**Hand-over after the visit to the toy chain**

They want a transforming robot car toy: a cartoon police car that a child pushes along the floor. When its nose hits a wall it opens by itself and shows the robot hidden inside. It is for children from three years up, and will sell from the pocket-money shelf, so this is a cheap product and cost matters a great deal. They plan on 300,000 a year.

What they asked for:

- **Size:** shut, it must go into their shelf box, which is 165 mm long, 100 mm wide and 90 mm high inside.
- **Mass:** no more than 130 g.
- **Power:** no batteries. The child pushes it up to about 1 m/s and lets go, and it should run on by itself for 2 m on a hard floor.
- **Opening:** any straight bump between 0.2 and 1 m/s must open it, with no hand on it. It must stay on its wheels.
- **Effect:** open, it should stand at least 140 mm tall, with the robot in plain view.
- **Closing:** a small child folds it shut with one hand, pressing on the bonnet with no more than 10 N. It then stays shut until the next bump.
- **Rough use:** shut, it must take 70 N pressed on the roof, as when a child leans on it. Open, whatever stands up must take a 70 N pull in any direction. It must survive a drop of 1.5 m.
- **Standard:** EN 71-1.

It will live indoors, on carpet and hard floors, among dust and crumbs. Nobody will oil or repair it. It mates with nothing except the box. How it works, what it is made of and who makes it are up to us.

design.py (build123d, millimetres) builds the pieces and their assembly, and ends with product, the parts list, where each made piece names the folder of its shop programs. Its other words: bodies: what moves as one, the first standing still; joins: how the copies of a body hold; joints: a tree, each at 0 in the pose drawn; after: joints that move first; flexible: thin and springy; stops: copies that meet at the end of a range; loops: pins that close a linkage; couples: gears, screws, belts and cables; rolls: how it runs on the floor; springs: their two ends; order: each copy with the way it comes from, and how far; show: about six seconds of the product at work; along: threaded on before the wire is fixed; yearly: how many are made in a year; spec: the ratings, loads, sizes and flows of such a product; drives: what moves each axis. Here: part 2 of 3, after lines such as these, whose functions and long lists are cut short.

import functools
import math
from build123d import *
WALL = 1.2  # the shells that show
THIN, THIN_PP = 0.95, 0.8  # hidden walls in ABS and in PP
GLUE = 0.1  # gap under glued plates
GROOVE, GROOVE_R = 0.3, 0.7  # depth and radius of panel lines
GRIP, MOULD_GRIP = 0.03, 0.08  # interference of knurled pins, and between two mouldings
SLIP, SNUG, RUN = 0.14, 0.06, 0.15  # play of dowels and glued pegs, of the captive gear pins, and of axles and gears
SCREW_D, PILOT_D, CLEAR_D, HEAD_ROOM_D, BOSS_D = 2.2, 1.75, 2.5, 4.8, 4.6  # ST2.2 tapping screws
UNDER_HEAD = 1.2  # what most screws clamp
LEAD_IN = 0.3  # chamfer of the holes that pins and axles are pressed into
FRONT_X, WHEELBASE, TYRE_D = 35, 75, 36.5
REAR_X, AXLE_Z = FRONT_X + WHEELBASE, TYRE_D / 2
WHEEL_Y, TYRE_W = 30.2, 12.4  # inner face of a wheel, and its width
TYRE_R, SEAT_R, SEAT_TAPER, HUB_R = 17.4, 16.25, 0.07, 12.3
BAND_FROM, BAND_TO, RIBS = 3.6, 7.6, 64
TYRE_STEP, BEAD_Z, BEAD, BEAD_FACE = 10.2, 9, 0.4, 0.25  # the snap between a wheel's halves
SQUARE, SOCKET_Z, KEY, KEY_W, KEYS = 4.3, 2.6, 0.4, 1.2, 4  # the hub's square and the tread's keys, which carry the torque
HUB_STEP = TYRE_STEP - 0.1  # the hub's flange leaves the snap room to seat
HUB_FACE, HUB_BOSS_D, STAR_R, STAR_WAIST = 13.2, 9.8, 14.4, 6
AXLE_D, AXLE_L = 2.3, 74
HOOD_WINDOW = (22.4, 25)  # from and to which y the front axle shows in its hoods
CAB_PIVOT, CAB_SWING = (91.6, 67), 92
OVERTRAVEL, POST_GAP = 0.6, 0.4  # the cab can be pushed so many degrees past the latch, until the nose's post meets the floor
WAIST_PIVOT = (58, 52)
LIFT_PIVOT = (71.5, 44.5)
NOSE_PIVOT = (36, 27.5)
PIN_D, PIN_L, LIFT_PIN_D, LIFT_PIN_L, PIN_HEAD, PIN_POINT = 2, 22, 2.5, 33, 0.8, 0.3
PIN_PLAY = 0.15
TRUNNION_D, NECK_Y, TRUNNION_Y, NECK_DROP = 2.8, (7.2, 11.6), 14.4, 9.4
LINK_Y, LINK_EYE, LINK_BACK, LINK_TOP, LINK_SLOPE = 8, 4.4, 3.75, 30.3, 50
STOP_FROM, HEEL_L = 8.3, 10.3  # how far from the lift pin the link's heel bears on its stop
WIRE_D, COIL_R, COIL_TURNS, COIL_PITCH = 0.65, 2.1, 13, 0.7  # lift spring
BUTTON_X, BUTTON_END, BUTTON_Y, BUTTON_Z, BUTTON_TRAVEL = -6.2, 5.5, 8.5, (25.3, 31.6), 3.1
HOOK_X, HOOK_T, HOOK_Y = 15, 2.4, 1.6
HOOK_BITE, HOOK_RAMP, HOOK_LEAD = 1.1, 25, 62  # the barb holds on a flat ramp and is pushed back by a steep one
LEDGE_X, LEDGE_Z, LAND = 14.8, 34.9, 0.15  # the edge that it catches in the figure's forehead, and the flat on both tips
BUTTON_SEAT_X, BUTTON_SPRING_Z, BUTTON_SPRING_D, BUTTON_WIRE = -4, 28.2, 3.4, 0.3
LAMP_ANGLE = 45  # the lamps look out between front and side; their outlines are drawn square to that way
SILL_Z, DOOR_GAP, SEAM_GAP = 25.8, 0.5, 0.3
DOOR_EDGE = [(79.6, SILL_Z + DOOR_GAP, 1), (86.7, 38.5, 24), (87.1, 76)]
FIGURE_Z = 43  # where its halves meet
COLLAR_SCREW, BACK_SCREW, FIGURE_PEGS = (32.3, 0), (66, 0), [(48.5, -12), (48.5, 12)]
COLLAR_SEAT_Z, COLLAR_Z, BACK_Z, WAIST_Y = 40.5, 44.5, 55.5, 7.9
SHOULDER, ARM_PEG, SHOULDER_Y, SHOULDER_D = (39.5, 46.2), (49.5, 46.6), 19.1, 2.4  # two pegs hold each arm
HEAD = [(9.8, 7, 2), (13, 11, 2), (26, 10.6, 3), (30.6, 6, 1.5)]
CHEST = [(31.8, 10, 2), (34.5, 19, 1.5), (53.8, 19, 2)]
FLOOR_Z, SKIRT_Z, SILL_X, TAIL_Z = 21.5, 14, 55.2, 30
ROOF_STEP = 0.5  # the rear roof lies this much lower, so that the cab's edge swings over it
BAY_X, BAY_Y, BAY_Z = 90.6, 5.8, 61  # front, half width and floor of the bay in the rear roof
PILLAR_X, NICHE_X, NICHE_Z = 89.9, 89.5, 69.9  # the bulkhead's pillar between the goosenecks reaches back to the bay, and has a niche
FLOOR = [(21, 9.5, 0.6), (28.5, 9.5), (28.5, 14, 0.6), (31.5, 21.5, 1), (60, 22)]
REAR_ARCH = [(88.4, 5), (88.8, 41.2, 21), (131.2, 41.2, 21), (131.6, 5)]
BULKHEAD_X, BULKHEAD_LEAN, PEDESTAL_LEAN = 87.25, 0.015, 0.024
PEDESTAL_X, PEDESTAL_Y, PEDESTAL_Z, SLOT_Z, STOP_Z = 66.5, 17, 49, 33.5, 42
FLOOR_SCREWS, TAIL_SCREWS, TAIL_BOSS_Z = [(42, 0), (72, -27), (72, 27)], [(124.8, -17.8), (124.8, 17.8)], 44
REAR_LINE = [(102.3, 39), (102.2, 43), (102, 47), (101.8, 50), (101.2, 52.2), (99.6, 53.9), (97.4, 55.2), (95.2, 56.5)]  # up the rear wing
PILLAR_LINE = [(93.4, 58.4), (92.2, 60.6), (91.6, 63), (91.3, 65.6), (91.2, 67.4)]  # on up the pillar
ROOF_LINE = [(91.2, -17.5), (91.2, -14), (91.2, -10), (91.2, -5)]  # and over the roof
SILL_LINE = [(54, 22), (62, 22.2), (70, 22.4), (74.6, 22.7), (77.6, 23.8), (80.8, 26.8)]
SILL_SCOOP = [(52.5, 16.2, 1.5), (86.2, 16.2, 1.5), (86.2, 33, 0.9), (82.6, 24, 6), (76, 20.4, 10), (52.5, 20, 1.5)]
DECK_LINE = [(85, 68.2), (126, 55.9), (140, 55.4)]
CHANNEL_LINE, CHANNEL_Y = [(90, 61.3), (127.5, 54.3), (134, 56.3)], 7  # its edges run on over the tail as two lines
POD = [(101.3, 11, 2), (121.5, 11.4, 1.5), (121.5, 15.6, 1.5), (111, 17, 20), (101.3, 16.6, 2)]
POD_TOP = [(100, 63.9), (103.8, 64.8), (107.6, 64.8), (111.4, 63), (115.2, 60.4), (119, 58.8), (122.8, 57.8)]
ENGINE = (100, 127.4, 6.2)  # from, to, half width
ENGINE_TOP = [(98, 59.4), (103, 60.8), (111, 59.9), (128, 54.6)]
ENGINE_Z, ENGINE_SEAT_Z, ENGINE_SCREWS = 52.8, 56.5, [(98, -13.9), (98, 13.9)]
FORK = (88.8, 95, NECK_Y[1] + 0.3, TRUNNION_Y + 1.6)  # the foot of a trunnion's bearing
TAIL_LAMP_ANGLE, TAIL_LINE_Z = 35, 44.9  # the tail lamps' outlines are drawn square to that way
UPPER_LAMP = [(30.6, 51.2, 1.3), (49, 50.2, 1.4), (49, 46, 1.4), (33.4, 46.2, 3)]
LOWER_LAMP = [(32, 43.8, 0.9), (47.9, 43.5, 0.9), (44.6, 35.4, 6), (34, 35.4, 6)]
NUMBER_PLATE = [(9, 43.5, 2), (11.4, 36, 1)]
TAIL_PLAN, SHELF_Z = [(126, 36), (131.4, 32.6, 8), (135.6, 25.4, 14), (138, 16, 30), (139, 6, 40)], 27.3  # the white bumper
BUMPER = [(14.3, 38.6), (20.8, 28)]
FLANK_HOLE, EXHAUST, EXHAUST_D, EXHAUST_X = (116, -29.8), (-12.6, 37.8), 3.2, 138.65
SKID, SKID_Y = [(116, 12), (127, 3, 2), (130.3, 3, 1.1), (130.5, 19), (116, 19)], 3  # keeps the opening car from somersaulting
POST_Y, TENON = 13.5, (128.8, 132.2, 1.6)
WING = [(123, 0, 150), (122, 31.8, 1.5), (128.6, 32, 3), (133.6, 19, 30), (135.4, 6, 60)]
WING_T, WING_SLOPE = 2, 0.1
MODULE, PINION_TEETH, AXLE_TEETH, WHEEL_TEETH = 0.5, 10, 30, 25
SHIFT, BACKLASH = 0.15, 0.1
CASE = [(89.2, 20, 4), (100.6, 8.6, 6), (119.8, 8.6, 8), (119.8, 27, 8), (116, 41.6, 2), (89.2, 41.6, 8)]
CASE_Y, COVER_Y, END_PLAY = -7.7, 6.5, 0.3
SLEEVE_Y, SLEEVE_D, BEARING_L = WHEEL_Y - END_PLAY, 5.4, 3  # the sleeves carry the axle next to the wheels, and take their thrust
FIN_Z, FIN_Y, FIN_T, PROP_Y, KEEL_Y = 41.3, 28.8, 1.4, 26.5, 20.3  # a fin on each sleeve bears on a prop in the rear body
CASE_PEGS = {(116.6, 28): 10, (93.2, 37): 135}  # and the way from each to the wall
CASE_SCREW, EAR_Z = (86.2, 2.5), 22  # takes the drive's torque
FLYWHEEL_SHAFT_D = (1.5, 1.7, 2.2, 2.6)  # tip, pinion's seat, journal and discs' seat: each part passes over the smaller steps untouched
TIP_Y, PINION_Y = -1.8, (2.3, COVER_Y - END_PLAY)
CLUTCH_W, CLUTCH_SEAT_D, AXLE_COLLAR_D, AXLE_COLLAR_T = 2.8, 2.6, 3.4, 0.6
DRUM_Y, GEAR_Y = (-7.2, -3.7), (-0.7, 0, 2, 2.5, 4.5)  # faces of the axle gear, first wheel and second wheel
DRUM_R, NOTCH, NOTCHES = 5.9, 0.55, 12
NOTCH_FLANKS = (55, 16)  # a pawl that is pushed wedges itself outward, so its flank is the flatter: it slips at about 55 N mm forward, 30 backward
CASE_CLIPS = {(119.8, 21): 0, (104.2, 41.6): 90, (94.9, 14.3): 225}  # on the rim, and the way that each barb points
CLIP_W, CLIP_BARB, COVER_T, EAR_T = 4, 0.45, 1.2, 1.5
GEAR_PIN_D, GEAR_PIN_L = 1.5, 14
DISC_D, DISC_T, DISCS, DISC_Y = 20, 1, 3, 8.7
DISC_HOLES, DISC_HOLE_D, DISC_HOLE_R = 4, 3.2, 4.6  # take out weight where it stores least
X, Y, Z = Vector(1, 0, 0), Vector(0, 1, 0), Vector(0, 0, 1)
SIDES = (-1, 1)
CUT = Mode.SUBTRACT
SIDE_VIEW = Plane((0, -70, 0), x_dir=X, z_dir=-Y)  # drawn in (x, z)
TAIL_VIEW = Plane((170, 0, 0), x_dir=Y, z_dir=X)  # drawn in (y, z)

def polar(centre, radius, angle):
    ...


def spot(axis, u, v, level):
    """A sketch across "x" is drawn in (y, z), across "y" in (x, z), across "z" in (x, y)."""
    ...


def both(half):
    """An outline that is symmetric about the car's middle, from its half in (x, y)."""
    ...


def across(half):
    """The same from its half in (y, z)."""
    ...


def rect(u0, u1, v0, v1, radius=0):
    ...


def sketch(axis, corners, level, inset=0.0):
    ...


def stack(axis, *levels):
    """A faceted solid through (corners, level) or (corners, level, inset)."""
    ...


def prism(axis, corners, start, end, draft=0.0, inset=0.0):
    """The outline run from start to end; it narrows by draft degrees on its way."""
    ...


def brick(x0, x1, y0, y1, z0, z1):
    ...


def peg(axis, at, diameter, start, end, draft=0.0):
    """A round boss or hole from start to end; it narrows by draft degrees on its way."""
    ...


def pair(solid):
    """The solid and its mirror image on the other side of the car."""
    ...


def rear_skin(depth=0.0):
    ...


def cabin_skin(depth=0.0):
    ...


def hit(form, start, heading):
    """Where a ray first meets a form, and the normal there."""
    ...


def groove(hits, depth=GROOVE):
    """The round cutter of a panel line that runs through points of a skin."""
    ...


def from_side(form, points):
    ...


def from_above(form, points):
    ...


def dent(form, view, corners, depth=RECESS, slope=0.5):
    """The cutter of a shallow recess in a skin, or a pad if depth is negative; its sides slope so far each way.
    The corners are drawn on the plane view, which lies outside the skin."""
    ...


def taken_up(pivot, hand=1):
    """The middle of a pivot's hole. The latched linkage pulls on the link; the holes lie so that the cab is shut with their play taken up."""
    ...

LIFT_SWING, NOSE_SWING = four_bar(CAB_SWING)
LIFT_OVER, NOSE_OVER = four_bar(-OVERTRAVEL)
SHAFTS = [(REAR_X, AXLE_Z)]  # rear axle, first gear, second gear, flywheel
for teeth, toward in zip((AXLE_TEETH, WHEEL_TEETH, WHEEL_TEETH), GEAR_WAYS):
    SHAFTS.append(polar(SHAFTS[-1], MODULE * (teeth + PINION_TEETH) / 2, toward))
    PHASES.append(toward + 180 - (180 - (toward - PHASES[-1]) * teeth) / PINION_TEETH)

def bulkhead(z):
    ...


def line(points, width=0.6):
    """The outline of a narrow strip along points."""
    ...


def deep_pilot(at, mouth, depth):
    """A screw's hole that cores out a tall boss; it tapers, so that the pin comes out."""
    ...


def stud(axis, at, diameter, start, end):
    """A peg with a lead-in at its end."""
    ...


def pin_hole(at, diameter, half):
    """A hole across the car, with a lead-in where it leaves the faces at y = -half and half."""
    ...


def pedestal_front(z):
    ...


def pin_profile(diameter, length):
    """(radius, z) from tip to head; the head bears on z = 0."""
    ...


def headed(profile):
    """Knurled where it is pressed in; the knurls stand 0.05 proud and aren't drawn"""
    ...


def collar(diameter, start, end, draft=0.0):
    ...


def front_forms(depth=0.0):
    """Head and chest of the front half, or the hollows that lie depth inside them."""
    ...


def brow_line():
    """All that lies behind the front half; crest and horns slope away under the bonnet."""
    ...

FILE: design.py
def make_figure_front():
    """The robot's face and chest."""
    with BuildPart() as figure:
        add(front_forms())
        add(stack("z", (rect(6.2, 20.6, -4.2, 4.2), FIGURE_Z), (rect(6.8, 20.2, -3.9, 3.9), 35.6), (rect(9.5, 19.8, -3, 3), 33.6)))  # crest
        add(pair(stack("z", ([(3, 9.6), (16, 7), (16, 11.6), (3, 11)], FIGURE_Z), ([(3.6, 10), (15, 8), (15, 10.9), (3.6, 10.6)], 35.4))))  # horns
        add(pair(stack("z", (rect(14.5, 26, 9, 14, 1.5), FIGURE_Z), (rect(15.2, 25.4, 9, 13.6, 1.5), 39.6), (rect(17, 24, 9, 11.8, 1), 38))))  # ears
        add(pair(prism("z", rect(20.9, 24.2, 2.6, 6.4, 0.5), 35.2, 34.4, 12)))  # eyes
        add(prism("z", both([(25.2, 2.6), (26.4, 4.6), (29.4, 3.2)]), 35.2, 34.2, 12))  # mouth guard
        add([brick(26.4, 28.6, y - 0.35, y + 0.35, 33, 34.6) for y in (-1.7, 0, 1.7)], mode=CUT)
        add(prism("z", rect(28.5, 36, -7, 7, 1), FIGURE_Z, 39, 6))  # neck
        add(pair(prism("z", rect(42.2, 52.5, 5.6, 16.2, 1.2), 35.8, 34.4, 10)))  # chest grilles
        add([slot for y in (7.8, 9.9, 12, 14.1) for slot in pair(brick(43.4, 51.4, y - 0.4, y + 0.4, 34, 34.8))], mode=CUT)
        add(pair(stack("z", (rect(35, 39.5, 9.5, 15, 0.5), 41), (rect(36, 39.2, 10, 14.5, 0.5), 37))))  # shoulder vents
        add(stack("z", (rect(52, 59.5, -WAIST_Y, WAIST_Y, 1), FIGURE_Z), (rect(52, 58, -6.5, 6.5, 1), 40)))  # belly
        add(brow_line(), mode=CUT)
        # Inside
        add([room.cut(collar(7.5, FIGURE_Z + 2, 30, -1.5), *(peg("z", at, 4.2, FIGURE_Z + 2, 30, -1) for at in FIGURE_PEGS))
             for room in front_forms(1)], mode=CUT)
        add(pair(prism("z", rect(16.4, 24.2, 8, 12.5, 0.6), FIGURE_Z, 40.2, 3)), mode=CUT)  # the ears are hollow
        add(prism("z", rect(8.6, 13.2, -2.6, 2.6, 0.6), FIGURE_Z, 36, 2), mode=CUT)  # and so is the crest
        add([collar(HEAD_ROOM_D, COLLAR_SEAT_Z, 33, -1.5), collar(CLEAR_D, 33, 44)], mode=CUT)
        add([peg("z", at, 2, FIGURE_Z, FIGURE_Z - 4.5) for at in FIGURE_PEGS], mode=CUT)
        add(prism("z", rect(53.7, 57.4, -5.6, 5.6, 0.6), FIGURE_Z, 41, 3), mode=CUT)  # the belly is hollow
        # The latch hook's slot, with the ledge that it catches and a lead-in under that
        slot = [polar((LEDGE_X, LEDGE_Z - LAND), 2, 180 + HOOK_LEAD), (LEDGE_X, LEDGE_Z - LAND), (LEDGE_X, LEDGE_Z), (HOOK_X - 3, LEDGE_Z),
                (HOOK_X - 3, 37), (21.2, 37), (21.2, 33)]
        extrude(sketch("y", slot, -HOOK_Y - 0.3), 2 * HOOK_Y + 0.6, dir=Y, mode=CUT)
    return figure.part


def back_forms(depth=0.0):
    """Head, back and waist of the rear half, or the hollows that lie depth inside them."""
    crown = [(20, 5, 2), (21.5, 8, 2), (26, 7.8, 3), (29.8, 4.5, 1.5)]
    nape = [(13.4, 6.6, 2), (16, 10.6, 2), (26, 10.2, 3), (30.3, 5.7, 1.5)]
    back = [(34, 9, 2), (36.4, 16.8, 1.5), (52.6, 16.8, 2)]
    low, waist = FIGURE_Z - depth, rect(50, 62, -WAIST_Y, WAIST_Y, 1.5)
    return [stack("z", (both(HEAD), low, depth * 0.4 if depth else 0), (both(nape), 46 - depth * 0.4, depth),
                  (both(crown), 49.6 - depth, depth * 0.6)) & prism("z", both(HEAD), 40, 60, inset=depth - 0.01),
            stack("z", (both(CHEST), low, depth), (both(CHEST), 49 - depth / 2, depth + 0.15), (both(back), 51 - depth, depth * 0.6)),
            stack("z", (waist, low, depth), (waist, BACK_Z - depth, depth + 0.15))]


def make_figure_back():
    """The robot's back; its waist carries the pin that the nose hangs on."""
    with BuildPart() as figure:
        add(back_forms())
        add(pair(stack("z", (rect(14.5, 26, 9, 14, 1.5), FIGURE_Z), (rect(17.5, 25.4, 9, 13.2, 1.5), 46.4))))  # ears
        add(prism("z", rect(28.5, 36, -7, 7, 1), FIGURE_Z, 46, 6))  # neck
        extrude(sketch("z", rect(60, BACK_SCREW[0] + 3, -4, 4, 2), BACK_Z), UNDER_HEAD, dir=-Z)
        add(pair(prism("y", [(61.5, BACK_Z - 4), (61.5, BACK_Z - 1), (BACK_SCREW[0] + 1.5, BACK_Z - 1)], 2.9, 3.9)))  # gussets
        # Inside
        keep = [peg("z", COLLAR_SCREW, 7.6, 40, 56, -1), *(peg("z", at, 3.4, FIGURE_Z - 2, 56, -1) for at in FIGURE_PEGS)]
        add([room.cut(*keep) for room in back_forms(1)], mode=CUT)
        add([stud("z", at, 2 - SLIP, FIGURE_Z, FIGURE_Z - 3.5) for at in FIGURE_PEGS])  # dowels; the collar screw draws the halves together
        add([peg("z", COLLAR_SCREW, BOSS_D + 0.3, COLLAR_Z, 56, -1.5), collar(CLEAR_D, 42, 45), peg("z", BACK_SCREW, CLEAR_D, 53, 57)], mode=CUT)
        add([peg("y", taken_up(WAIST_PIVOT), PIN_D + PIN_PLAY, -9, 9),
             *(hole for at in (SHOULDER, ARM_PEG) for hole in pair(peg("y", at, SHOULDER_D, 16, 21)))], mode=CUT)
    return figure.part


@functools.cache
def make_right_arm():
    """Shoulder cap, bent arm and fist, hollow on the side of the body."""
    y = SHOULDER_Y
    upper = [(43, 43.4), (61.5, 44, 1), (63, 38.6), (69.6, 38.6), (69.4, 48, 2), (65.5, 50.8, 2), (43, 50.4)]
    cap = [(33.6, 42, 3), (38, 38.6, 3), (46.5, 40.4, 1.5), (46.5, 50.6, 1.5), (33.6, 50.6, 4)]
    fist = rect(62.6, 70.4, 33.6, 39.2, 1.8)
    with BuildPart() as arm:
        add(stack("y", (upper, y), (upper, y + 3, 0.1), (upper, y + 4.2, 1.1)))
        add(stack("y", (cap, y), (cap, y + 4.6, 0.2), (cap, y + 6.8, 2.2)))
        add(stack("y", (fist, y), (fist, y + 3.2, 0.1), (fist, y + 4.4, 1.1)))
        add([brick(x - 0.3, x + 0.3, y + 3.9, y + 5, 33, 36.4) for x in (65.2, 66.5, 67.8)], mode=CUT)  # fingers
        channel = [(44, 44.8), (62.6, 45.3), (64.2, 39), (64.2, 35.2), (68.4, 35.2), (68.2, 47.2), (65, 49.4), (44, 49.2)]
        hollow = prism("y", cap, y, y + 4.8, 2, 1.2) + prism("y", channel, y, y + 2.6, 2)
        add(hollow.cut(peg("y", SHOULDER, 3.2, y - 1, y + 6, -1),
                       peg("y", ARM_PEG, 3.2, y - 1, y + 6, -1) + brick(48.9, 50.1, y - 1, y + 6, 44, 50)), mode=CUT)
        add([stud("y", at, SHOULDER_D - SLIP, y, y - 2.2) for at in (SHOULDER, ARM_PEG)])
    return arm.part


def make_left_arm():
    with BuildPart() as arm:
        add(make_right_arm().mirror(Plane.XZ))
    return arm.part


# ---------------------------------------------------------------- rear body
def trough(plan, start, draft, floor, grow):
    """A recess in the rear deck: a plan that opens upward, over a sloping floor."""
    above = [*((x, z - grow * 1.05) for x, z in floor), (floor[-1][0], 80), (floor[0][0], 80)]
    return prism("z", plan, start, 78, -draft, -grow) & prism("y", above, -40, 40)


def deck_trough(grow=0.0):
    return trough(rect(99, 136, -17.6, 17.6), 55, 12, DECK_LINE, grow)


def pedestal(depth=0.0):
    plan = rect(PEDESTAL_X, 96, -PEDESTAL_Y, PEDESTAL_Y, 3.5)
    shoulder = PEDESTAL_Z - 2.5
    lean = pedestal_front(shoulder) - PEDESTAL_X
    box = stack("z", (plan, FLOOR_Z - 2.5, depth - 0.06), (plan, shoulder - depth * 0.2, depth + lean),
                (plan, PEDESTAL_Z - 0.7 - depth * 0.75, lean + 0.7 + depth * 0.7), (plan, PEDESTAL_Z - depth, lean + 2.4))
    slot = prism("z", rect(55, LIFT_PIVOT[0] + HEEL_L + 0.8, -LINK_Y - 0.25, LINK_Y + 0.25), SLOT_Z - depth, 55, -0.7, -depth)
    return box - (slot - prism("z", rect(LIFT_PIVOT[0] + STOP_FROM + depth, 95, -15, 15), STOP_Z - depth, 25, -1))


def cockpit(depth=0.0):
    """The room that the cab and the figure take, above the floor and ahead of the bulkhead."""
    low, half = FLOOR_Z - depth, 35.4 + 20 * depth
    return stack("z", (rect(40, bulkhead(low) + depth, -half, half), low), (rect(40, bulkhead(76) + depth, -half - 0.7, half + 0.7), 76))


def door_opening():
    return prism("y", [(40, SILL_Z), (DOOR_EDGE[0][0] + DOOR_GAP, SILL_Z, 1.5), (bulkhead(38), 38, 24.5), (bulkhead(76), 76), (40, 76)], -75, 75)


@functools.cache
def rear_form(depth=0.0):
    """The rear body's outside, or the solid that lies depth inside it."""
    hidden = depth * THIN / WALL
    form = rear_skin(depth) + (cabin_skin(depth + ROOF_STEP) & brick(84, 140, -40, 40, 46, 80))
    form &= stack("z", (rect(SILL_X - 0.2 + hidden, 150, -50, 50), 0), (rect(SILL_X + 0.8 + hidden, 150, -50, 50), 80))
    form -= cockpit(hidden)
    form -= deck_trough(depth)
    form -= trough(rect(98.4, 135, -CHANNEL_Y, CHANNEL_Y), 52, 3, CHANNEL_LINE, depth)
    form -= prism("z", rect(BAY_X, 100, -BAY_Y, BAY_Y), BAY_Z - depth, 76, -1, -hidden)
    return form + pedestal(hidden) + prism("z", both(FLOOR), FLOOR_Z - hidden, 5, -1, hidden)


def rear_underside():
    """All that lies under the skirts, the arches and the tail."""
    below = prism("y", [(0, -30), (0, SKIRT_Z), (120, SKIRT_Z), (120, TAIL_Z), (170, TAIL_Z), (170, -30)], -75, 75)
    return below + prism("y", REAR_ARCH, -75, 75) + prism("x", across(BUMPER), 133, 170)


def hinge_windows():
    """The goosenecks swing through them, and the trunnions go in through a notch beside each."""
    z, (inner, outer), r = CAB_PIVOT[1], NECK_Y, TRUNNION_D / 2
    window = [(inner, z - NECK_DROP - 0.1), (outer, z - NECK_DROP - 0.1), (outer, z - r), (TRUNNION_Y, z - r), (TRUNNION_Y, z + r - 0.1),
              (outer, z + 1.7), (inner, z + 1.7)]
    return pair(prism("x", window, PILLAR_X, 86, inset=-0.3))


def bulkhead_niche():
    """Cores out the pillar, and leaves the bay's front wall"""
    return prism("x", rect(-BAY_Y, BAY_Y, BAY_Z, NICHE_Z, 1), BULKHEAD_X, NICHE_X, 1)


def axle_hoods():
    return pair(prism("y", [(FRONT_X - 3.7, SKIRT_Z), (FRONT_X - 3.55, AXLE_Z + 3.7, 3.4), (FRONT_X + 3.55, AXLE_Z + 3.7, 3.4),
                            (FRONT_X + 3.7, SKIRT_Z)], 18, WHEEL_Y - 0.5)
                & prism("z", rect(20, 50, 18, WHEEL_Y - 0.5), SKIRT_Z, 25, 1))


def axle_slot():
    r = AXLE_D / 2 + 0.1
    return prism("y", [(FRONT_X - r - 0.15, 10), (FRONT_X - r, AXLE_Z + r, r - 0.1), (FRONT_X + r, AXLE_Z + r, r - 0.1),
                       (FRONT_X + r + 0.15, 10)], -75, 75)


def hood_windows():
    """Through each of them the mould forms the strap that shuts the front axle in."""
    r = AXLE_D / 2
    return pair(prism("z", rect(FRONT_X - r - 0.2, FRONT_X + r + 0.2, *HOOD_WINDOW), AXLE_Z - r - 0.1, 24, -3))


def spring_cradle():
    """Two ribs in the pedestal's slot hold the lift spring's coil in line with the pin's holes"""
    x, z = LIFT_PIVOT
    return pair(prism("z", rect(x - 3.4, x + 3.4, 1.2, 2.4), SLOT_Z, z - 1, 0.6) - peg("y", LIFT_PIVOT, 2 * COIL_R + WIRE_D + 0.4, 0, 3))


def lift_pin_hole():
    return pin_hole(LIFT_PIVOT, LIFT_PIN_D - GRIP, PEDESTAL_Y + PEDESTAL_X - pedestal_front(LIFT_PIVOT[1] - 2))


def tenon(grow=0.0, bottom=52.9, top=57):
    return brick(TENON[0] - grow, TENON[1] + grow, POST_Y - TENON[2] / 2 - grow, POST_Y + TENON[2] / 2 + grow, bottom, top)


def lift_pin_pad():
    """Widens the lift pin's seat in the wall of the pedestal's slot"""
    x, z = LIFT_PIVOT
    return prism("z", rect(x - 2.3, x + 2.3, LINK_Y + 0.7, LINK_Y + 2.5), PEDESTAL_Z - 0.4, z - 2.3, 0.6)


def rear_bosses():
    """What stands on the inside of the rear body"""
    x, z = taken_up(CAB_PIVOT)
    web, flange = (prism("z", rect(REAR_X - a, REAR_X + a, PROP_Y - b, PROP_Y + b), FIN_Z - 0.1, 60, -0.55) for a, b in ((0.45, 2), (2, 0.45)))
    return [*(peg("z", at, BOSS_D, SKIRT_Z + 1.3, 22, -1) for at in FLOOR_SCREWS), *(peg("z", at, BOSS_D, TAIL_BOSS_Z, 60, -1) for at in TAIL_SCREWS),
            *(peg("z", at, BOSS_D, ENGINE_SEAT_Z, 68, -0.6) for at in ENGINE_SCREWS), *pair(lift_pin_pad()), *pair(web + flange),
            *pair(brick(x - 1.2, x + 1.2, NECK_Y[1] + 0.5, TRUNNION_Y, z + (TRUNNION_D + PIN_PLAY) / 2, 72)),
            brick(BULKHEAD_X, PILLAR_X, -NECK_Y[0], NECK_Y[0], BAY_Z - WALL, 72)]


def make_rear_body():
    """Floor, sills, pedestal, bulkhead, rear wings and engine deck are one moulding."""
    roof, corner = cabin_skin(ROOF_STEP), TAIL_VIEW.rotated((0, 0, TAIL_LAMP_ANGLE))
    with BuildPart() as body:
        # Outside
        add(rear_form())
        add(door_opening() - brick(60, 99, -30, 30, 0, 99), mode=CUT)
        # Panel lines, sill scoops, tail lamps and number plate
        add(pair(groove(from_side(rear_skin(), REAR_LINE) + from_side(roof, PILLAR_LINE) + from_above(roof, ROOF_LINE))), mode=CUT)
        add(pair(groove(from_side(rear_skin(), SILL_LINE))), mode=CUT)
        add(pair(dent(rear_skin, SIDE_VIEW, SILL_SCOOP, slope=0.55)), mode=CUT)
        add(pair(dent(rear_skin, corner, UPPER_LAMP, slope=0.25) - prism("z", UPPER_LAMP, 1, -60, inset=1).moved(corner.location)), mode=CUT)
        add([*pair(dent(rear_skin, corner, LOWER_LAMP, slope=0.3)), dent(rear_skin, TAIL_VIEW, across(NUMBER_PLATE))], mode=CUT)
        add(groove([hit(rear_skin(), Vector(170, y, TAIL_LINE_Z), -X) for y in range(-30, 31, 4)], GROOVE / 2), mode=CUT)
        over_tail = [spot("y", *polar((0, 0), 1, angle), 0) for angle in range(66, 15, -10)]
        add(pair(groove([hit(rear_skin(), Vector(130, CHANNEL_Y, 46) + out * 30, -out) for out in over_tail], GROOVE / 2)), mode=CUT)
        # Pads over the floor's screws, hoods over the front axle with a rib ahead of each, and the lift spring's cradle
        add([peg("z", at, 5.6, FLOOR_Z - 0.5, FLOOR_Z + 0.7, 10) for at in FLOOR_SCREWS])
        add([*axle_hoods(), *pair(prism("z", rect(27.8, 31, 17.4, 18.8), SKIRT_Z, FLOOR_Z - 1.5, 1)), *spring_cradle()])
        # Inside
        add(rear_form(WALL).cut(*rear_bosses()), mode=CUT)
        add([rear_underside(), axle_slot()], mode=CUT)
        add(pair(brick(FRONT_X - 2, FRONT_X + 2, *HOOD_WINDOW, SKIRT_Z + 0.6, AXLE_Z - AXLE_D / 2 - 0.1)))  # straps under the front axle
        add(hood_windows(), mode=CUT)
        # Openings for the engine insert, wing, hinge and lift pin, and the hole in the left flank
        add([*pair(prism("z", POD, 53.5, 70)), prism("z", rect(ENGINE[0], ENGINE[1], -ENGINE[2], ENGINE[2], 1), 52.5, 61),
             *pair(tenon(bottom=51))], mode=CUT)
        add([*hinge_windows(), bulkhead_niche(), peg("z", FLANK_HOLE, 3, 50, 62), lift_pin_hole()], mode=CUT)
        # Screw holes
        add([*(peg("z", at, PILOT_D, SKIRT_Z, FLOOR_Z - 0.2) for at in FLOOR_SCREWS), *(deep_pilot(at, TAIL_BOSS_Z, 10.4) for at in TAIL_SCREWS),
             *(peg("z", at, PILOT_D, ENGINE_SEAT_Z, ENGINE_SEAT_Z + 6.1) for at in ENGINE_SCREWS)], mode=CUT)
    return body.part


def engine_forms(depth=0.0):
    """The two intake pods and the ribbed engine, or the hollows that lie depth inside them."""
    low = ENGINE_Z - 0.5 - 2 * depth
    hump = Solid.make_loft([sketch("x", [(10.5, 45), (17.5, 45), (17.5, z - 2.3 * depth, 3.3), (10.5, z - 2.3 * depth, 3.3)], x).outer_wire()
                            for x, z in POD_TOP])
    pod = prism("z", POD, low, 68, 0.7, 0.05 + depth) & hump
    block = prism("z", rect(ENGINE[0], ENGINE[1], -ENGINE[2], ENGINE[2], 1), low, 64, 0.7, 0.05 + depth)
    return [*pair(pod), block & prism("y", [(98, 45), *((x, z - 1.4 * depth) for x, z in ENGINE_TOP), (128, 45)], -9, 9)]


def make_engine_insert():
    """Shows through the rear deck; its two forks carry the cab's trunnions."""
    (x, z), (front, back, inner, outer) = taken_up(CAB_PIVOT), FORK
    low, r = ENGINE_Z - 1, (TRUNNION_D + PIN_PLAY) / 2
    plate = [(99, 10.2), (95.6, 10.2), (93.9, inner), (front, inner), (front, outer), (94, outer), (95.8, 17.6), (120, 17.6, 3), (122.4, 15.6, 2),
             (122.4, 7.2), (ENGINE[1] + 1, 7.2, 1)]
    with BuildPart() as insert:
        extrude(sketch("z", both(plate), low), ENGINE_Z - low, dir=Z)
        add(engine_forms())
        add([prism("y", [(103, 62), (104, 60.35), (111, 59.55), (128, 54.25), (128, 62)], y - 0.35, y + 0.35)
             for y in (-3.9, -1.3, 1.3, 3.9)], mode=CUT)
        add(pair(Solid.make_torus(9, 1.8, Plane((115.9, 14, 71.9), z_dir=Y))), mode=CUT)  # the pods' oval dimples
        # Each fork is a hollow post between the bulkhead and a screw's cup, with a pocket that is shut at its outer end
        fork = prism("z", rect(*FORK), ENGINE_Z, z + 1.2, 0.6) & cabin_skin(ROOF_STEP + WALL + 0.2)
        add(pair(fork - prism("y", rect(x - r, x + r, z - r, 72, r - 0.05), 0, TRUNNION_Y + 0.2)))
        cups = [peg("z", at, HEAD_ROOM_D + 2 * THIN + 0.2, ENGINE_Z, ENGINE_SEAT_Z, 1) for at in ENGINE_SCREWS]
        add([*cups, *pair(prism("z", rect(back - 0.5, POD[0][0] + 0.8, inner + 0.6, outer - 0.6), ENGINE_Z, ENGINE_SEAT_Z, 1))])
        add(pair(prism("z", rect(118, 121, 9.2, 12), ENGINE_Z, 60, 1) - deck_trough(WALL + 0.05)))  # pads that bear under the deck
        add([*engine_forms(THIN), *pair(prism("z", rect(front, back, inner, outer), low, z - r - 1.4, 0.6, THIN + 0.05))], mode=CUT)
        add([peg("z", at, HEAD_ROOM_D + 0.1, low, ENGINE_SEAT_Z - UNDER_HEAD, 1) + peg("z", at, CLEAR_D, low, 60) for at in ENGINE_SCREWS], mode=CUT)
    return insert.part


def wing_arch(top, bottom):
    """The arched, tilted layer that the wing is cut from, between two depths under its upper face."""
    arcs = [Edge.make_three_point_arc((108, -45, 57.2 - d), (108, 0, 59.9 - d), (108, 45, 57.2 - d)) for d in (top, bottom)]
    ends = [Edge.make_line(arcs[0] @ t, arcs[1] @ t) for t in (0, 1)]
    return Solid.extrude(Face(Wire([arcs[0], ends[1], arcs[1], ends[0]])), Vector(1, 0, WING_SLOPE) * 42)


def make_wing():
    """The rear wing on two posts, whose feet follow the deck."""
    with BuildPart() as wing:
        add(prism("z", both(WING), 56, 64, 3) & wing_arch(0, WING_T))
        post = stack("z", (rect(127.4, 133.9, POST_Y - 1.1, POST_Y + 1.1, 0.5), 52.5), (rect(125.4, 134.2, POST_Y - 1.3, POST_Y + 1.3, 0.5), 63))
        add(pair((post & wing_arch(1, 12)) - (rear_skin(-GLUE) - deck_trough(-GLUE))))
        add(pair(tenon(-SLIP / 2)))
    return wing.part

# ---------------------------------------------------------------- chassis
def tub(depth=0.0):
    """The sump that the gearbox stands in, with the block and the skid that stand out behind it, or the hollow that lies depth inside them."""
    levels = [(87, 115, 13, 7.4 + depth, 0), (82.5, 120, 21.2, 10 + depth * 0.6, depth), (81, 128.4, 21.4, 20.5, depth), (80.5, 128.8, 22, 46, depth)]
    sump = stack("z", *((rect(front, back, -half, half, 2), z, inset) for front, back, half, z, inset in levels))
    block = prism("y", [(112, 9.6), (121, 9.6), (130.6, 18, 1.5), (131.2, 45), (112, 45)], -15, 15, inset=depth)
    skid = prism("y", SKID, -15, 15, inset=depth) & prism("z", rect(100, 140, -SKID_Y, SKID_Y), 2, 20, -2, depth)
    return sump + (block & prism("z", rect(100, 140, -11.2, 11.2), 9, 46, -1, depth)) + skid


def housing(depth=0.0):
    """The wheel housings' outside, or the arch that lies depth inside it."""
    return prism("y", REAR_ARCH, -75, 75, inset=0.15 + depth)


def screw_wells(depth=0.0):
    """The chassis' wells for the body screws, or the room for the screws and the driver."""
    grow = 2 * THIN_PP * (not depth)
    return [*(peg("z", at, HEAD_ROOM_D + grow, SKIRT_Z + 1.3 - depth, 11.4 - depth, -1) for at in FLOOR_SCREWS),
            *(peg("z", at, HEAD_ROOM_D + grow, TAIL_BOSS_Z - depth, 5, -0.6) for at in TAIL_SCREWS)]


def diffuser():
    """Half of the white panel that stands in the tail's opening."""
    return [(y - 0.2, z - 0.15) for y, z in BUMPER]


def axle_notch():
    """The gearbox drops in here, and its sleeves lie in the round ends."""
    seat = AXLE_Z - 2.5
    vee = prism("y", [(REAR_X - 2.2, seat, 2.4), (REAR_X + 2.2, seat, 2.4), (116, 44), (103, 44)], -45, 45)
    return (vee & prism("z", rect(90, 130, -21.8, 21.8), 14, 45, -3.5)) + prism("z", rect(REAR_X - 2.6, REAR_X + 2.6, -45, 45), 36, 44, -3.5)


def make_chassis():
    """Floor plate, gearbox sump, rear wheel housings and bumper are one moulding."""
    wall = THIN_PP
    plate = [(29, 13.6, 0.6), (31.8, 21, 1), (SILL_X + 1, 21.5), (SILL_X + 1, 36.2, 0.5), (76, 36.4), (89.3, 37.2)]
    with BuildPart() as chassis:
        # Floor plate and sump
        extrude(sketch("z", both(plate), SKIRT_Z), wall, dir=-Z)
        add(tub() & (housing() + brick(70, 100, -30, 30, 0, SKIRT_Z) + brick(100, 140, -30, 30, 0, SHELF_Z + 1)))
        # Wheel housings
        reach = prism("z", both([(86, 37), (104, 37.8), (118, 36.8), (133, 33.4)]), SKIRT_Z - wall, 45, 1) - brick(110, 140, -45, 45, 0, SHELF_Z)
        add((housing() - housing(wall)) & reach - brick(70, 140, -21, 21, 0, 50))
        add(pair(housing() & brick(127.6, 131, 19, 21.2, SHELF_Z, 34)))  # joins them to the sump's round corners
        # Bumper, diffuser and exhaust
        shelf = prism("z", both(TAIL_PLAN), TAIL_Z - 0.1, SHELF_Z, 8) - prism("z", both([(120, 37), *TAIL_PLAN[1:]]), SHELF_Z + 1, TAIL_Z, inset=1.3)
        add(shelf - (housing(wall / 2) - brick(70, 140, -21, 21, 0, 50)))
        curve = prism("z", both(TAIL_PLAN), 27, 40, 0.3, -0.25) - prism("z", both([(120, 37), *TAIL_PLAN[1:]]), 27, 40, -1, 2.4)
        add(prism("x", across(diffuser()), 132, 142) & curve)
        grille = prism("x", across(diffuser()), 132, 142, inset=1.7) - prism("z", both(TAIL_PLAN), 27, 40, 0, 1.1)
        bars = [prism("z", both(TAIL_PLAN), z, z + 1, inset=0.5) for z in (31.2, 34)]
        add(grille.cut(*pair(brick(130, 143, 7.8, 9.2, 20, 40)), *bars), mode=CUT)
        add([stud("x", EXHAUST, EXHAUST_D, EXHAUST_X, 142), peg("x", EXHAUST, EXHAUST_D, 137, EXHAUST_X) & prism("x", across(diffuser()), 132, 142)])
        # Screw wells and bosses
        x, y = TAIL_SCREWS[1]
        tower = prism("z", [(x - 3.2, y - 3.2, 3.1), (x + 3.2, y - 3.2, 3.1), (x + 3.2, y + 3.2, 3.1), (x - 3.2, y + 3.2)], TAIL_BOSS_Z, 5, -0.6)
        corner = prism("z", rect(x, 131, y - 3.4, 23), SHELF_Z + 1, 5, -0.6) + prism("z", rect(x, 131, y, 23), TAIL_BOSS_Z, 5, -0.6)
        add([*screw_wells()[:len(FLOOR_SCREWS)], *pair(tower & brick(110, 140, 0, 30, 25, 60))])
        boss = peg("z", CASE_SCREW, BOSS_D, EAR_Z, 5, -0.6)
        add(boss & tub(wall / 2))
        add(tub(wall).cut(*pair(tower + corner), boss), mode=CUT)
        # The rear axle's way in, and the holes
        add(axle_notch(), mode=CUT)
        add(screw_wells(UNDER_HEAD), mode=CUT)
        add([*(peg("z", at, CLEAR_D, 10, 50) for at in FLOOR_SCREWS + TAIL_SCREWS), deep_pilot(CASE_SCREW, EAR_Z, -12.5)], mode=CUT)
    return chassis.part


# ---------------------------------------------------------------- wheels: z = 0 is the inner face
def make_tyre():
    """The outer half of a wheel; a groove in its bore takes the bead of the inner half."""
    bore, inside, seat = SEAT_R + 0.02, TYRE_W - 1.1, HUB_R + SLIP
    with BuildPart() as tyre:
        with BuildSketch(Plane.XZ) as section:
            Polygon((bore + 0.2, BAND_TO), (TYRE_R, BAND_TO), (TYRE_R - 0.1, TYRE_W), (seat, TYRE_W), (seat, TYRE_STEP),
                    (HUB_R + 1, TYRE_STEP),
                    (HUB_R + 1.05, inside), (bore - 1.2, inside), (bore, BEAD_Z + 0.9), (SEAT_R + BEAD, BEAD_Z), (bore, BEAD_Z - BEAD_FACE),
                    (bore, BAND_TO + 0.2), align=None)
            fillet(section.vertices().group_by(Axis.Y)[-1].sort_by(Axis.X)[-1], 2.8)
            fillet(section.vertices().group_by(Axis.Y)[-1].sort_by(Axis.X)[0], 0.8)
        revolve(axis=Axis.Z)
    return tyre.part


def square(grow=0.0):
    half = SQUARE / 2 + grow
    return rect(-half, half, -half, half, 0.6 + grow)


def tread_keys(grow=0.0):
    key = brick(SEAT_R - 0.2, SEAT_R + SEAT_TAPER + KEY + grow, -KEY_W / 2 - grow, KEY_W / 2 + grow, BAND_FROM, BAND_FROM + 3 + grow)
    return [key.rotate(Axis.Z, k * 360 / KEYS) for k in range(KEYS)]


def make_tyre_back():
    """The inner half: the hub's square drives its socket, and its keys drive the tread. It shuts the hub in as it snaps into the outer half."""
    hole, top = AXLE_D / 2 + 0.25, BEAD_Z + 0.7
    with BuildPart() as back:
        with BuildSketch(Plane.XZ) as section:
            Polygon((hole, 0), (TYRE_R - 0.1, 0), (TYRE_R, BAND_FROM), (SEAT_R + SEAT_TAPER, BAND_FROM), (SEAT_R, BAND_TO),
                    (SEAT_R, BEAD_Z - BEAD_FACE),
                    (SEAT_R + BEAD - 0.02, BEAD_Z), (SEAT_R - 0.05, top), (SEAT_R - 0.72, top), (SEAT_R - 0.88, THIN_PP), (hole, THIN_PP), align=None)
            fillet(section.vertices().group_by(Axis.Y)[0].sort_by(Axis.X)[-1], 2.2)
        revolve(axis=Axis.Z)
        add(tread_keys())
        add(prism("z", square(1.1), THIN_PP, SOCKET_Z, 1) - prism("z", square(SLIP / 2), THIN_PP, SOCKET_Z, -1.5))
    return back.part


def make_tread():
    """A soft ribbed ring, shut in between the halves."""
    pitch, root, tip = 360 / RIBS, TYRE_R, TYRE_D / 2
    ribs = [polar((0, 0), r, (k + share) * pitch - 90) for k in range(RIBS) for r, share in ((root, -0.32), (tip, -0.12), (tip, 0.12), (root, 0.32))]
    with BuildPart() as tread:
        extrude(sketch("z", ribs, BAND_FROM), BAND_TO - BAND_FROM, dir=Z)
        add(peg("z", (0, 0), 2 * (SEAT_R + SEAT_TAPER) - MOULD_GRIP, BAND_FROM, BAND_TO, 1), mode=CUT)
        add(tread_keys(0.05), mode=CUT)
    return tread.part


def make_hub():
    """A dish with a five-point star; its square sleeve is pressed on the axle, until the axle's end meets a step in the bore."""
    floor, bore, flange = HUB_FACE - 1.1, AXLE_D - GRIP, HUB_STEP - 1
    star = [(*polar((0, 0), STAR_WAIST if k % 2 else STAR_R, 90 + 36 * k), 2.4 if k % 2 else 1.5) for k in range(10)]
    with BuildPart() as hub:
        with BuildSketch(Plane.XZ) as section:
            Polygon((0, floor), (0, floor - 1), (HUB_R - 1.1, floor - 1), (HUB_R - 1, flange), (HUB_R + 0.7, flange), (HUB_R + 0.7, HUB_STEP),
                    (HUB_R, HUB_STEP), (HUB_R, HUB_FACE), (10.4, HUB_FACE), (10.1, floor), align=None)
            fillet(section.vertices().group_by(Axis.Y)[-1].sort_by(Axis.X)[-1], 0.9)
        revolve(axis=Axis.Z)
        add(stack("z", (star, floor - 0.2, -0.35), (star, HUB_FACE - 0.1), (star, HUB_FACE + 0.2, 0.35)))
        add(peg("z", (0, 0), HUB_BOSS_D, HUB_FACE, HUB_FACE + 1.05, 4))
        fillet(hub.edges().group_by(Axis.Z)[-1], 0.6)
        # Inside
        add(prism("z", star, floor - 1, HUB_FACE - 0.8, 0, 0.95) & peg("z", (0, 0), 20, 0, 20), mode=CUT)
        add(prism("z", square(), THIN_PP, HUB_FACE, -0.6))
        seat = AXLE_L / 2 - WHEEL_Y
        add([peg("z", (0, 0), bore, 0, seat), peg("z", (0, 0), bore + 2 * LEAD_IN, THIN_PP, THIN_PP + 1, 45)], mode=CUT)
        add(peg("z", (0, 0), 1.1, seat, floor, 1), mode=CUT)
    return hub.part


def axle_profile(*middle):
    """(radius, z) from end to end."""
    r, end = AXLE_D / 2, AXLE_L / 2
    return [(0, -end), (r - PIN_POINT, -end), (r, PIN_POINT - end), *middle, (r, end - PIN_POINT), (r - PIN_POINT, end), (0, end)]


def make_axle():
    return headed(axle_profile())


def drive_axle_profile():
    """The clutch passes over the hub's knurl untouched, and is pressed on a thicker seat up to a collar"""
    r, seat, collar = AXLE_D / 2, CLUTCH_SEAT_D / 2, AXLE_COLLAR_D / 2
    start = -DRUM_Y[0]
    stop = start - CLUTCH_W
    return axle_profile((r, stop - AXLE_COLLAR_T), (collar, stop - AXLE_COLLAR_T), (collar, stop), (seat, stop), (seat, start), (r, start + LEAD_IN))


def make_drive_axle():
    return headed(drive_axle_profile())


# ---------------------------------------------------------------- flywheel gearbox; gears turn about y
def shift(count):
    """Pinions are shifted out and wheels in."""
    return SHIFT if count == PINION_TEETH else -SHIFT


def tip_radius(count):
    return MODULE * (count / 2 + 0.85 + shift(count))


def teeth_sketch(count, level):
    """Teeth of 20 degrees; each flank is an arc through three points of its involute"""
    pitch, angle = MODULE * count / 2, math.radians(20)
    base, tip, root = pitch * math.cos(angle), tip_radius(count), pitch - MODULE * (1.2 - shift(count))
    thickness = MODULE * (math.pi / 2 + 2 * shift(count) * math.tan(angle)) - BACKLASH / 2

    def flank(radius, side, k):
        roll = math.acos(min(base / radius, 1))
        half = thickness / (2 * pitch) + math.tan(angle) - angle - math.tan(roll) + roll
        return spot("y", *polar((0, 0), radius, 360 * k / count + side * math.degrees(half)), level)

    start, edges = max(base, root), []
    for k in range(count):
        for side in SIDES:
            edges.append(Edge.make_three_point_arc(*(flank(r, side, k) for r in (start, (start + tip) / 2, tip))))
            if root < base:
                edges.append(Edge.make_line(flank(root, side, k), flank(base, side, k)))
        edges += [Edge.make_line(flank(tip, -1, k), flank(tip, 1, k)), Edge.make_line(flank(root, 1, k), flank(root, -1, k + 1))]
    return Face(Wire(edges))


def notch(turn, level, foot, tip):
    """The edges of one notch, or of a pawl's nose: a steep flank, a land and a flat flank, each a spiral from foot to tip."""
    steep, flat = (math.degrees(math.log(tip / foot) / math.tan(math.radians(angle))) for angle in NOTCH_FLANKS)
    corners = [(foot, -1 - steep), (tip, -1), (tip, 1), ((foot + tip) / 2, 1 + flat / 2), (foot, 1 + flat)]
    points = [spot("y", *polar((0, 0), radius, turn + angle), level) for radius, angle in corners]
    return [Edge.make_line(*points[:2]), Edge.make_line(*points[1:3]), Edge.make_three_point_arc(*points[2:])]


def make_axle_gear():
    """Loose on the axle; the clutch's pawls drive it through the notches in its drum."""
    notches = [notch(k * 360 / NOTCHES, DRUM_Y[0], DRUM_R, DRUM_R + NOTCH) for k in range(NOTCHES)]
    lands = [Edge.make_line(notches[k - 1][-1] @ 1, notches[k][0] @ 0) for k in range(NOTCHES)]
    with BuildPart() as gear:
        extrude(teeth_sketch(AXLE_TEETH, DRUM_Y[1]), GEAR_Y[0] - DRUM_Y[1], dir=Y)
        add(peg("y", (0, 0), 2 * DRUM_R + 3.1, DRUM_Y[1], DRUM_Y[0], 0.7))
        add(peg("y", (0, 0), 11.4, GEAR_Y[0], GEAR_Y[0] - 2.3, 2), mode=CUT)
        add(peg("y", (0, 0), 4.8, DRUM_Y[1], 1, 1))
        extrude(Face(Wire([*sum(notches, []), *lands])), DRUM_Y[1] - DRUM_Y[0] - 0.6, dir=Y, mode=CUT)
        add([peg("y", (0, 0), AXLE_D + RUN, -9, 2), peg("y", (0, 0), AXLE_COLLAR_D + 0.3, -9, DRUM_Y[1])], mode=CUT)
    return gear.part


def make_clutch():
    """Pressed on the axle; two springy arms ride over the drum's notches when the wheels are forced."""
    outer, inner = DRUM_R - 0.3, DRUM_R - 1.45

    def at(radius, angle):
        return spot("y", *polar((0, 0), radius, angle), DRUM_Y[0])

    nose = notch(0, DRUM_Y[0], DRUM_R - 0.15, DRUM_R + NOTCH - 0.02)
    runs = [at(outer, -7), nose[0] @ 0], [nose[-1] @ 1, at(inner + 0.2, 22), at(inner, 12)], [at(inner, -95), at(2, -80), at(2, -130),
            at(outer, -118)]
    edges = [Edge.make_line(a, b) for run in runs for a, b in zip(run, run[1:])]
    edges += [Edge.make_three_point_arc(at(inner, 12), at(inner, -45), at(inner, -95)),
              Edge.make_three_point_arc(at(outer, -118), at(outer, -60), at(outer, -7))]
    pawl = Face(Wire(nose + edges))
    with BuildPart() as clutch:
        add(peg("y", (0, 0), 5, DRUM_Y[0], DRUM_Y[0] + CLUTCH_W))
        extrude([pawl, pawl.rotate(Axis.Y, 180)], CLUTCH_W, dir=Y)
        add(peg("y", (0, 0), CLUTCH_SEAT_D - GRIP, -9, 0), mode=CUT)
    return clutch.part


def make_step_gear():
    """A pinion and a wheel in one; the wheel's inner face is y = 0."""
    with BuildPart() as gear:
        extrude(teeth_sketch(PINION_TEETH, 0), 3, dir=-Y)
        extrude(teeth_sketch(WHEEL_TEETH, 0), GEAR_Y[2] - GEAR_Y[1], dir=Y)
        add(peg("y", (0, 0), GEAR_PIN_D + RUN, -4, 4), mode=CUT)
    return gear.part


def make_flywheel_pinion():
    with BuildPart() as pinion:
        extrude(teeth_sketch(PINION_TEETH, PINION_Y[0]), PINION_Y[1] - PINION_Y[0], dir=Y)
        add(peg("y", (0, 0), FLYWHEEL_SHAFT_D[1] - GRIP, 0, 8), mode=CUT)
    return pinion.part


def flywheel_shaft_profile():
    """(radius, z) from tip to head; the discs are pressed up to the head, and the pinion up to the journal's shoulder."""
    tip, pinion, journal, seat = (d / 2 for d in FLYWHEEL_SHAFT_D)
    steps = [(0, TIP_Y), (tip - PIN_POINT, TIP_Y), (tip, TIP_Y + 0.4), (tip, PINION_Y[0] - LEAD_IN), (pinion, PINION_Y[0]), (pinion, PINION_Y[1]),
             (journal, PINION_Y[1]), (journal, DISC_Y - 0.4), (seat, DISC_Y)]
    return [*((r, y - DISC_Y - DISCS * DISC_T) for r, y in steps), *pin_profile(2 * seat, 0)[3:]]


def make_flywheel_shaft():
    return headed(flywheel_shaft_profile())


def make_flywheel_disc():
    """Three of them, pressed on one shaft, are the flywheel."""
    with BuildPart() as disc:
        with BuildSketch():
            Circle(DISC_D / 2)
            Circle((FLYWHEEL_SHAFT_D[3] - GRIP) / 2, mode=CUT)
            with PolarLocations(DISC_HOLE_R, DISC_HOLES):
                Circle(DISC_HOLE_D / 2, mode=CUT)
        extrude(amount=DISC_T)
    return disc.part


def axle_sleeve():
    """Its fin leads the wheel's load up into the rear body; its keel stands against the sump's wall."""
    root, t = COVER_Y + COVER_T, FIN_T / 2
    tee = [(t, AXLE_Z), (t, FIN_Z - FIN_T), (2.2, FIN_Z - FIN_T), (2.2, FIN_Z)]
    fin = prism("y", [(REAR_X + x, z) for x, z in across(tee)], root, FIN_Y, 0.55)
    keel = prism("y", rect(REAR_X - t, REAR_X + t, 11.8, AXLE_Z), root, KEEL_Y, 0.55, 0.1)
    return peg("y", SHAFTS[0], SLEEVE_D, root, SLEEVE_Y, 1) + fin + keel


def sleeve_bore(inside, end):
    """Wide through the sleeve, and a bearing at its end."""
    bearing = end - math.copysign(BEARING_L, end)
    return peg("y", SHAFTS[0], AXLE_D + 0.4, bearing, inside, -0.55) + peg("y", SHAFTS[0], AXLE_D + RUN, bearing, end)


def case_room(depth=0.0):
    return prism("y", CASE, COVER_Y, CASE_Y - depth, 0.6, THIN_PP - depth)


def at_clips(solid):
    """A copy at each clip of a solid drawn at the origin, with +x out of the case."""
    return [solid.rotate(Axis.Y, -toward).translate((x, 0, z)) for (x, z), toward in CASE_CLIPS.items()]


def clip():
    """Stands on the case's wall, which gives as the barb passes through the cover."""
    face = COVER_Y + COVER_T + 0.05
    side = [(-THIN_PP, COVER_Y), (0, COVER_Y), (0, face), (CLIP_BARB, face), (CLIP_BARB, face + 0.3), (-0.1, face + 1.3), (-THIN_PP, face + 1.3)]
    return prism("z", side, -CLIP_W / 2, CLIP_W / 2)


def make_gearbox_case():
    """A box with a screw ear, a sleeve for the axle and a boss for each shaft. Two pegs locate the cover, and three clips hold it."""
    back, thrust, (x, y) = CASE_Y - 1, TIP_Y - END_PLAY, CASE_SCREW
    with BuildPart() as case:
        add(prism("y", CASE, COVER_Y, back, 0.6))
        add(prism("y", rect(x - 2.8, CASE[0][0] + 0.6, EAR_Z, EAR_Z + EAR_T), COVER_Y, y - 2.4, 0.55, -0.04))
        extrude(sketch("z", rect(x - 1.2, x + 1.2, y - 4, y + 1.2, 1.1), EAR_Z - 0.1), EAR_T + 0.2, dir=Z, mode=CUT)
        ties = [prism("y", line([at, polar(at, 5, toward)], THIN_PP), COVER_Y + 0.1, CASE_Y - 1, -0.6)
                + peg("y", at, 2.6, COVER_Y + 0.1, CASE_Y - 1, -0.6) for at, toward in CASE_PEGS.items()]
        add(case_room().cut(*ties), mode=CUT)
        add(axle_sleeve().mirror(Plane.XZ))
        add([peg("y", at, 3.7, end, CASE_Y, -1) for at, end in zip(SHAFTS[1:], (GEAR_Y[1] - 3.25, GEAR_Y[3] - 3.25))])
        add(peg("y", SHAFTS[3], 3.7, PINION_Y[0] - END_PLAY - 0.2, CASE_Y, -1))
        add([stud("y", at, 1.9 + MOULD_GRIP, COVER_Y, COVER_Y + COVER_T) for at in CASE_PEGS])
        add(at_clips(clip()))
        add([peg("y", at, GEAR_PIN_D + SNUG, CASE_Y, 3) for at in SHAFTS[1:3]], mode=CUT)
        add([peg("y", SHAFTS[3], FLYWHEEL_SHAFT_D[0] + RUN, 3, thrust), peg("y", SHAFTS[3], 1.8, thrust - 1, -10, -1),
             sleeve_bore(CASE_Y + 1, -SLEEVE_Y)], mode=CUT)
    return case.part


def make_gearbox_cover():
    """Shuts the case; the flywheel runs outside it."""
    face = COVER_Y + COVER_T
    with BuildPart() as cover:
        extrude(sketch("y", CASE, COVER_Y), COVER_T, dir=Y)
        add(at_clips(prism("y", rect(-2, 1.4, -CLIP_W / 2 - 1.4, CLIP_W / 2 + 1.4, 0.8), COVER_Y, face)))
        add(at_clips(brick(-THIN_PP - CLIP_BARB - 0.15, 0.02, COVER_Y, face, -CLIP_W / 2 - 0.15, CLIP_W / 2 + 0.15)), mode=CUT)
        add([axle_sleeve(), peg("y", SHAFTS[0], SLEEVE_D, COVER_Y, 1.4, 1)])
        add([peg("y", at, 3.6, COVER_Y, end + 0.25, 1) for at, end in zip(SHAFTS[1:], (GEAR_Y[2], GEAR_Y[4]))])
        add([peg("y", at, GEAR_PIN_D + SNUG, 0, COVER_Y + 0.2) for at in SHAFTS[1:3]], mode=CUT)
        add([*(peg("y", at, 1.9, COVER_Y, face) for at in CASE_PEGS), peg("y", SHAFTS[3], FLYWHEEL_SHAFT_D[2] + RUN, COVER_Y, face),
             sleeve_bore(0, SLEEVE_Y)], mode=CUT)
    return cover.part


# ---------------------------------------------------------------- bought
def tapping_screw(length):
    """Pan head, ST2.2; the head bears on z = 0."""
    r = SCREW_D / 2
    with BuildPart() as screw:
        with BuildSketch(Plane.XZ):
            Polygon((0, -length), (0.2, -length), (r, 1.76 - length), (r, 0), (2.1, 0), (2.1, 1.06), (1.4, 1.83), (0, 1.83), align=None)
        revolve(axis=Axis.Z)
        with BuildSketch(Plane.XY.offset(1.83)):
            Rectangle(2.2, 0.5)
            Rectangle(0.5, 2.2)
        extrude(amount=-1.1, mode=CUT)
    return screw.part


def make_screw():
    return tapping_screw(6.5)


def make_collar_screw():
    return tapping_screw(9.5)


def make_gear_pin():
    with BuildPart() as pin:
        Cylinder(GEAR_PIN_D / 2, GEAR_PIN_L, align=(Align.CENTER, Align.CENTER, Align.MIN))
        chamfer(pin.edges().filter_by(GeomType.CIRCLE), 0.15)
    return pin.part


# ---------------------------------------------------------------- product
YELLOW, WHITE, ORANGE, BLACK, RED = "#ffc63c plastic", "#f4ede4 plastic", "#ff6a32 plastic", "#161616 plastic", "#ee2433 plastic"
ACETAL = "acetal (POM)"


def moulded(name, material, finish):
    return {"folder": name.lower().replace(" ", "_"), "material": material, "finish": finish}


def xyz(point, y=0):
    return [point[0], y, point[1]]


def hinge(name, on, moves, point, **more):
    return {"name": name, "type": "hinge", "on": on, "moves": moves, "at": xyz(point), "axis": [0, 1, 0], **more}


def put(copies, come, travel=40, **more):
    return {"put": copies.split(", "), "from": list(come), "travel": travel, **more}


def first(copy):
    return {"put": [copy]}


def wheel(k):
    return [f"{name}-{k}" for name in ("Hub", "Tyre", "Tyre back", "Tread")]


def wheel_steps(k, out):
    return {"group": f"wheel {k}", "steps": [first(f"Tyre back-{k}"), *(put(f"{name}-{k}", out, 20) for name in ("Tread", "Hub", "Tyre"))]}


def lamp_way(side):
    return (math.sin(math.radians(LAMP_ANGLE)), -side * math.cos(math.radians(LAMP_ANGLE)), 0)


PLASTICS = [
    ("Rear body", "ABS", YELLOW), ("Cab", "ABS", YELLOW), ("Nose", "ABS", YELLOW), ("Nose deck", "ABS", YELLOW), ("Wing", "ABS", YELLOW),
    ("Chassis", "PP", WHITE), ("Engine insert", "ABS", WHITE), ("Nose tray", "PP", WHITE), ("Button", ACETAL, WHITE),
    ("Light bar", "ABS", WHITE), ("Light cap", "ABS", RED), ("Left lamps", "ABS", WHITE), ("Right lamps", "ABS", WHITE),
    ("Windscreen", "ABS", WHITE), ("Left window", "ABS", WHITE), ("Right window", "ABS", WHITE),
    ("Figure front", "ABS", ORANGE), ("Figure back", "ABS", ORANGE), ("Left arm", "ABS", ORANGE), ("Right arm", "ABS", ORANGE),
    ("Lift link", ACETAL, WHITE), ("Cab hinge", ACETAL, WHITE),
    ("Hub", "ABS", ORANGE), ("Tyre", "PP", BLACK), ("Tyre back", "PP", BLACK), ("Tread", "TPE", "black rubber"),
    ("Gearbox case", "PP", BLACK), ("Gearbox cover", "PP", BLACK),
    ("Axle gear", ACETAL, WHITE), ("Clutch", ACETAL, WHITE), ("Step gear", ACETAL, WHITE), ("Flywheel pinion", ACETAL, WHITE),
]
UP, DOWN, AHEAD, BEHIND, LEFT, RIGHT = (0, 0, 1), (0, 0, -1), (-1, 0, 0), (1, 0, 0), (0, -1, 0), (0, 1, 0)
UNLATCHED, KICKED = {"button": HOOK_BITE + 0.3}, {"cab": 4}
AXLES = ["Axle-1", "Axle-1", "Drive axle-1", "Drive axle-1"]
DISC_COPIES = [f"Flywheel disc-{k + 1}" for k in range(DISCS)]

product = {
    "name": "Transforming robot car toy",
    "yearly": 300000,
    "pieces": {
        **{name: moulded(name, material, finish) for name, material, finish in PLASTICS},
        "Axle": {"folder": "axle", "material": "cold-heading steel C10C", "finish": "zinc steel"},
        "Drive axle": {"folder": "drive_axle", "material": "cold-heading steel C10C", "finish": "zinc steel"},
        "Pivot pin": {"folder": "pivot_pin", "material": "cold-heading steel C10C", "finish": "zinc steel"},
        "Flywheel shaft": {"folder": "flywheel_shaft", "material": "cold-heading steel C10C", "finish": "zinc steel"},
        "Lift pin": {"folder": "lift_pin", "material": "cold-heading steel C10C", "finish": "zinc steel"},
        "Flywheel disc": {"folder": "flywheel_disc", "material": "galvanised steel DX51D", "finish": "zinc steel"},
        "Lift spring": {"folder": "lift_spring", "material": "spring steel", "finish": "steel", "flexible": True},
        "Button spring": {"folder": "button_spring", "material": "spring steel", "finish": "steel"},
        "Gear pin": {"bought": f"ISO2338 {GEAR_PIN_D}x{GEAR_PIN_L}"},
        "Screw": {"bought": "TAPPING 2.2x6.5"},
        "Collar screw": {"bought": "TAPPING 2.2x9.5"},
    },
    "bodies": {
        "frame": ["Rear body-1", "Chassis-1"],
        "cab": ["Cab-1", "Windscreen-1", "Left window-1", "Right window-1", "Light bar-1", "Light cap-1", "Cab hinge-1", "Figure front-1",
                "Figure back-1", "Left arm-1", "Right arm-1", "Collar screw-1", "Screw-4", "Screw-5", "Screw-6"],
        "nose": ["Nose-1", "Nose deck-1", "Nose tray-1", "Left lamps-1", "Right lamps-1", "Screw-1", "Screw-2", "Screw-3", "Pivot pin-1",
                 "Pivot pin-2", "Button spring-1"],
        "button": ["Button-1"],
        "link": ["Lift link-1"],
        "front wheels": ["Axle-1", *wheel(1), *wheel(2)],
        "rear wheels": ["Drive axle-1", "Clutch-1", "Axle gear-1", *wheel(3), *wheel(4)],
        "first gear": ["Step gear-1"],
        "second gear": ["Step gear-2"],
        "flywheel": ["Flywheel shaft-1", "Flywheel pinion-1", *DISC_COPIES],
    },
    "joins": [
        *([name, "Cab-1", "glue"] for name in ("Windscreen-1", "Left window-1", "Right window-1")),
        *([name, "Nose-1", "glue"] for name in ("Left lamps-1", "Right lamps-1")),
        *([name, "Figure back-1", "glue"] for name in ("Left arm-1", "Right arm-1")),
        ["Light cap-1", "Light bar-1", "glue"], ["Wing-1", "Rear body-1", "glue"],
        ["Lift pin-1", "Rear body-1", "press"], ["Pivot pin-1", "Nose deck-1", "press"], ["Pivot pin-2", "Nose deck-1", "press"],
        ["Gearbox cover-1", "Gearbox case-1", "press"], ["Gearbox cover-1", "Gearbox case-1", "snap"], ["Clutch-1", "Drive axle-1", "press"],
        *([name, "Flywheel shaft-1", "press"] for name in ("Flywheel pinion-1", *DISC_COPIES)),
        *([f"Hub-{k}", axle, "press"] for k, axle in enumerate(AXLES, 1)),
        *([f"{name}-{k}", f"Tyre back-{k}", how] for k in (1, 2, 3, 4) for name, how in (("Tyre", "snap"), ("Tread", "press"))),
    ],
    "joints": [
        hinge("front axle", "frame", "front wheels", (FRONT_X, AXLE_Z)),
        hinge("rear axle", "frame", "rear wheels", SHAFTS[0]),
        hinge("first gear", "frame", "first gear", SHAFTS[1]),
        hinge("second gear", "frame", "second gear", SHAFTS[2]),
        hinge("flywheel", "frame", "flywheel", SHAFTS[3]),
        hinge("cab", "frame", "cab", CAB_PIVOT, range=[-OVERTRAVEL, CAB_SWING], after=UNLATCHED, holds_by=["Button-1", "Figure front-1"]),
        hinge("nose", "cab", "nose", WAIST_PIVOT, range=[NOSE_SWING, NOSE_OVER], after=UNLATCHED),
        hinge("lift", "frame", "link", LIFT_PIVOT, range=[LIFT_OVER, LIFT_SWING], after=UNLATCHED),
        # In the second half of its travel the button's spur pushes the cab up
        {"name": "button", "type": "slide", "on": "nose", "moves": "button", "at": [0, 0, BUTTON_SPRING_Z], "axis": [1, 0, 0],
         "range": [0, BUTTON_TRAVEL], "after": KICKED},
    ],
    # Nothing is powered: the hand spins up the flywheel, which then drives the rear axle, and winds the lift spring as it shuts the cab.
    "drives": [],
    "loops": [{"between": ["link", "nose"], "at": xyz(NOSE_PIVOT), "axis": [0, 1, 0]}],
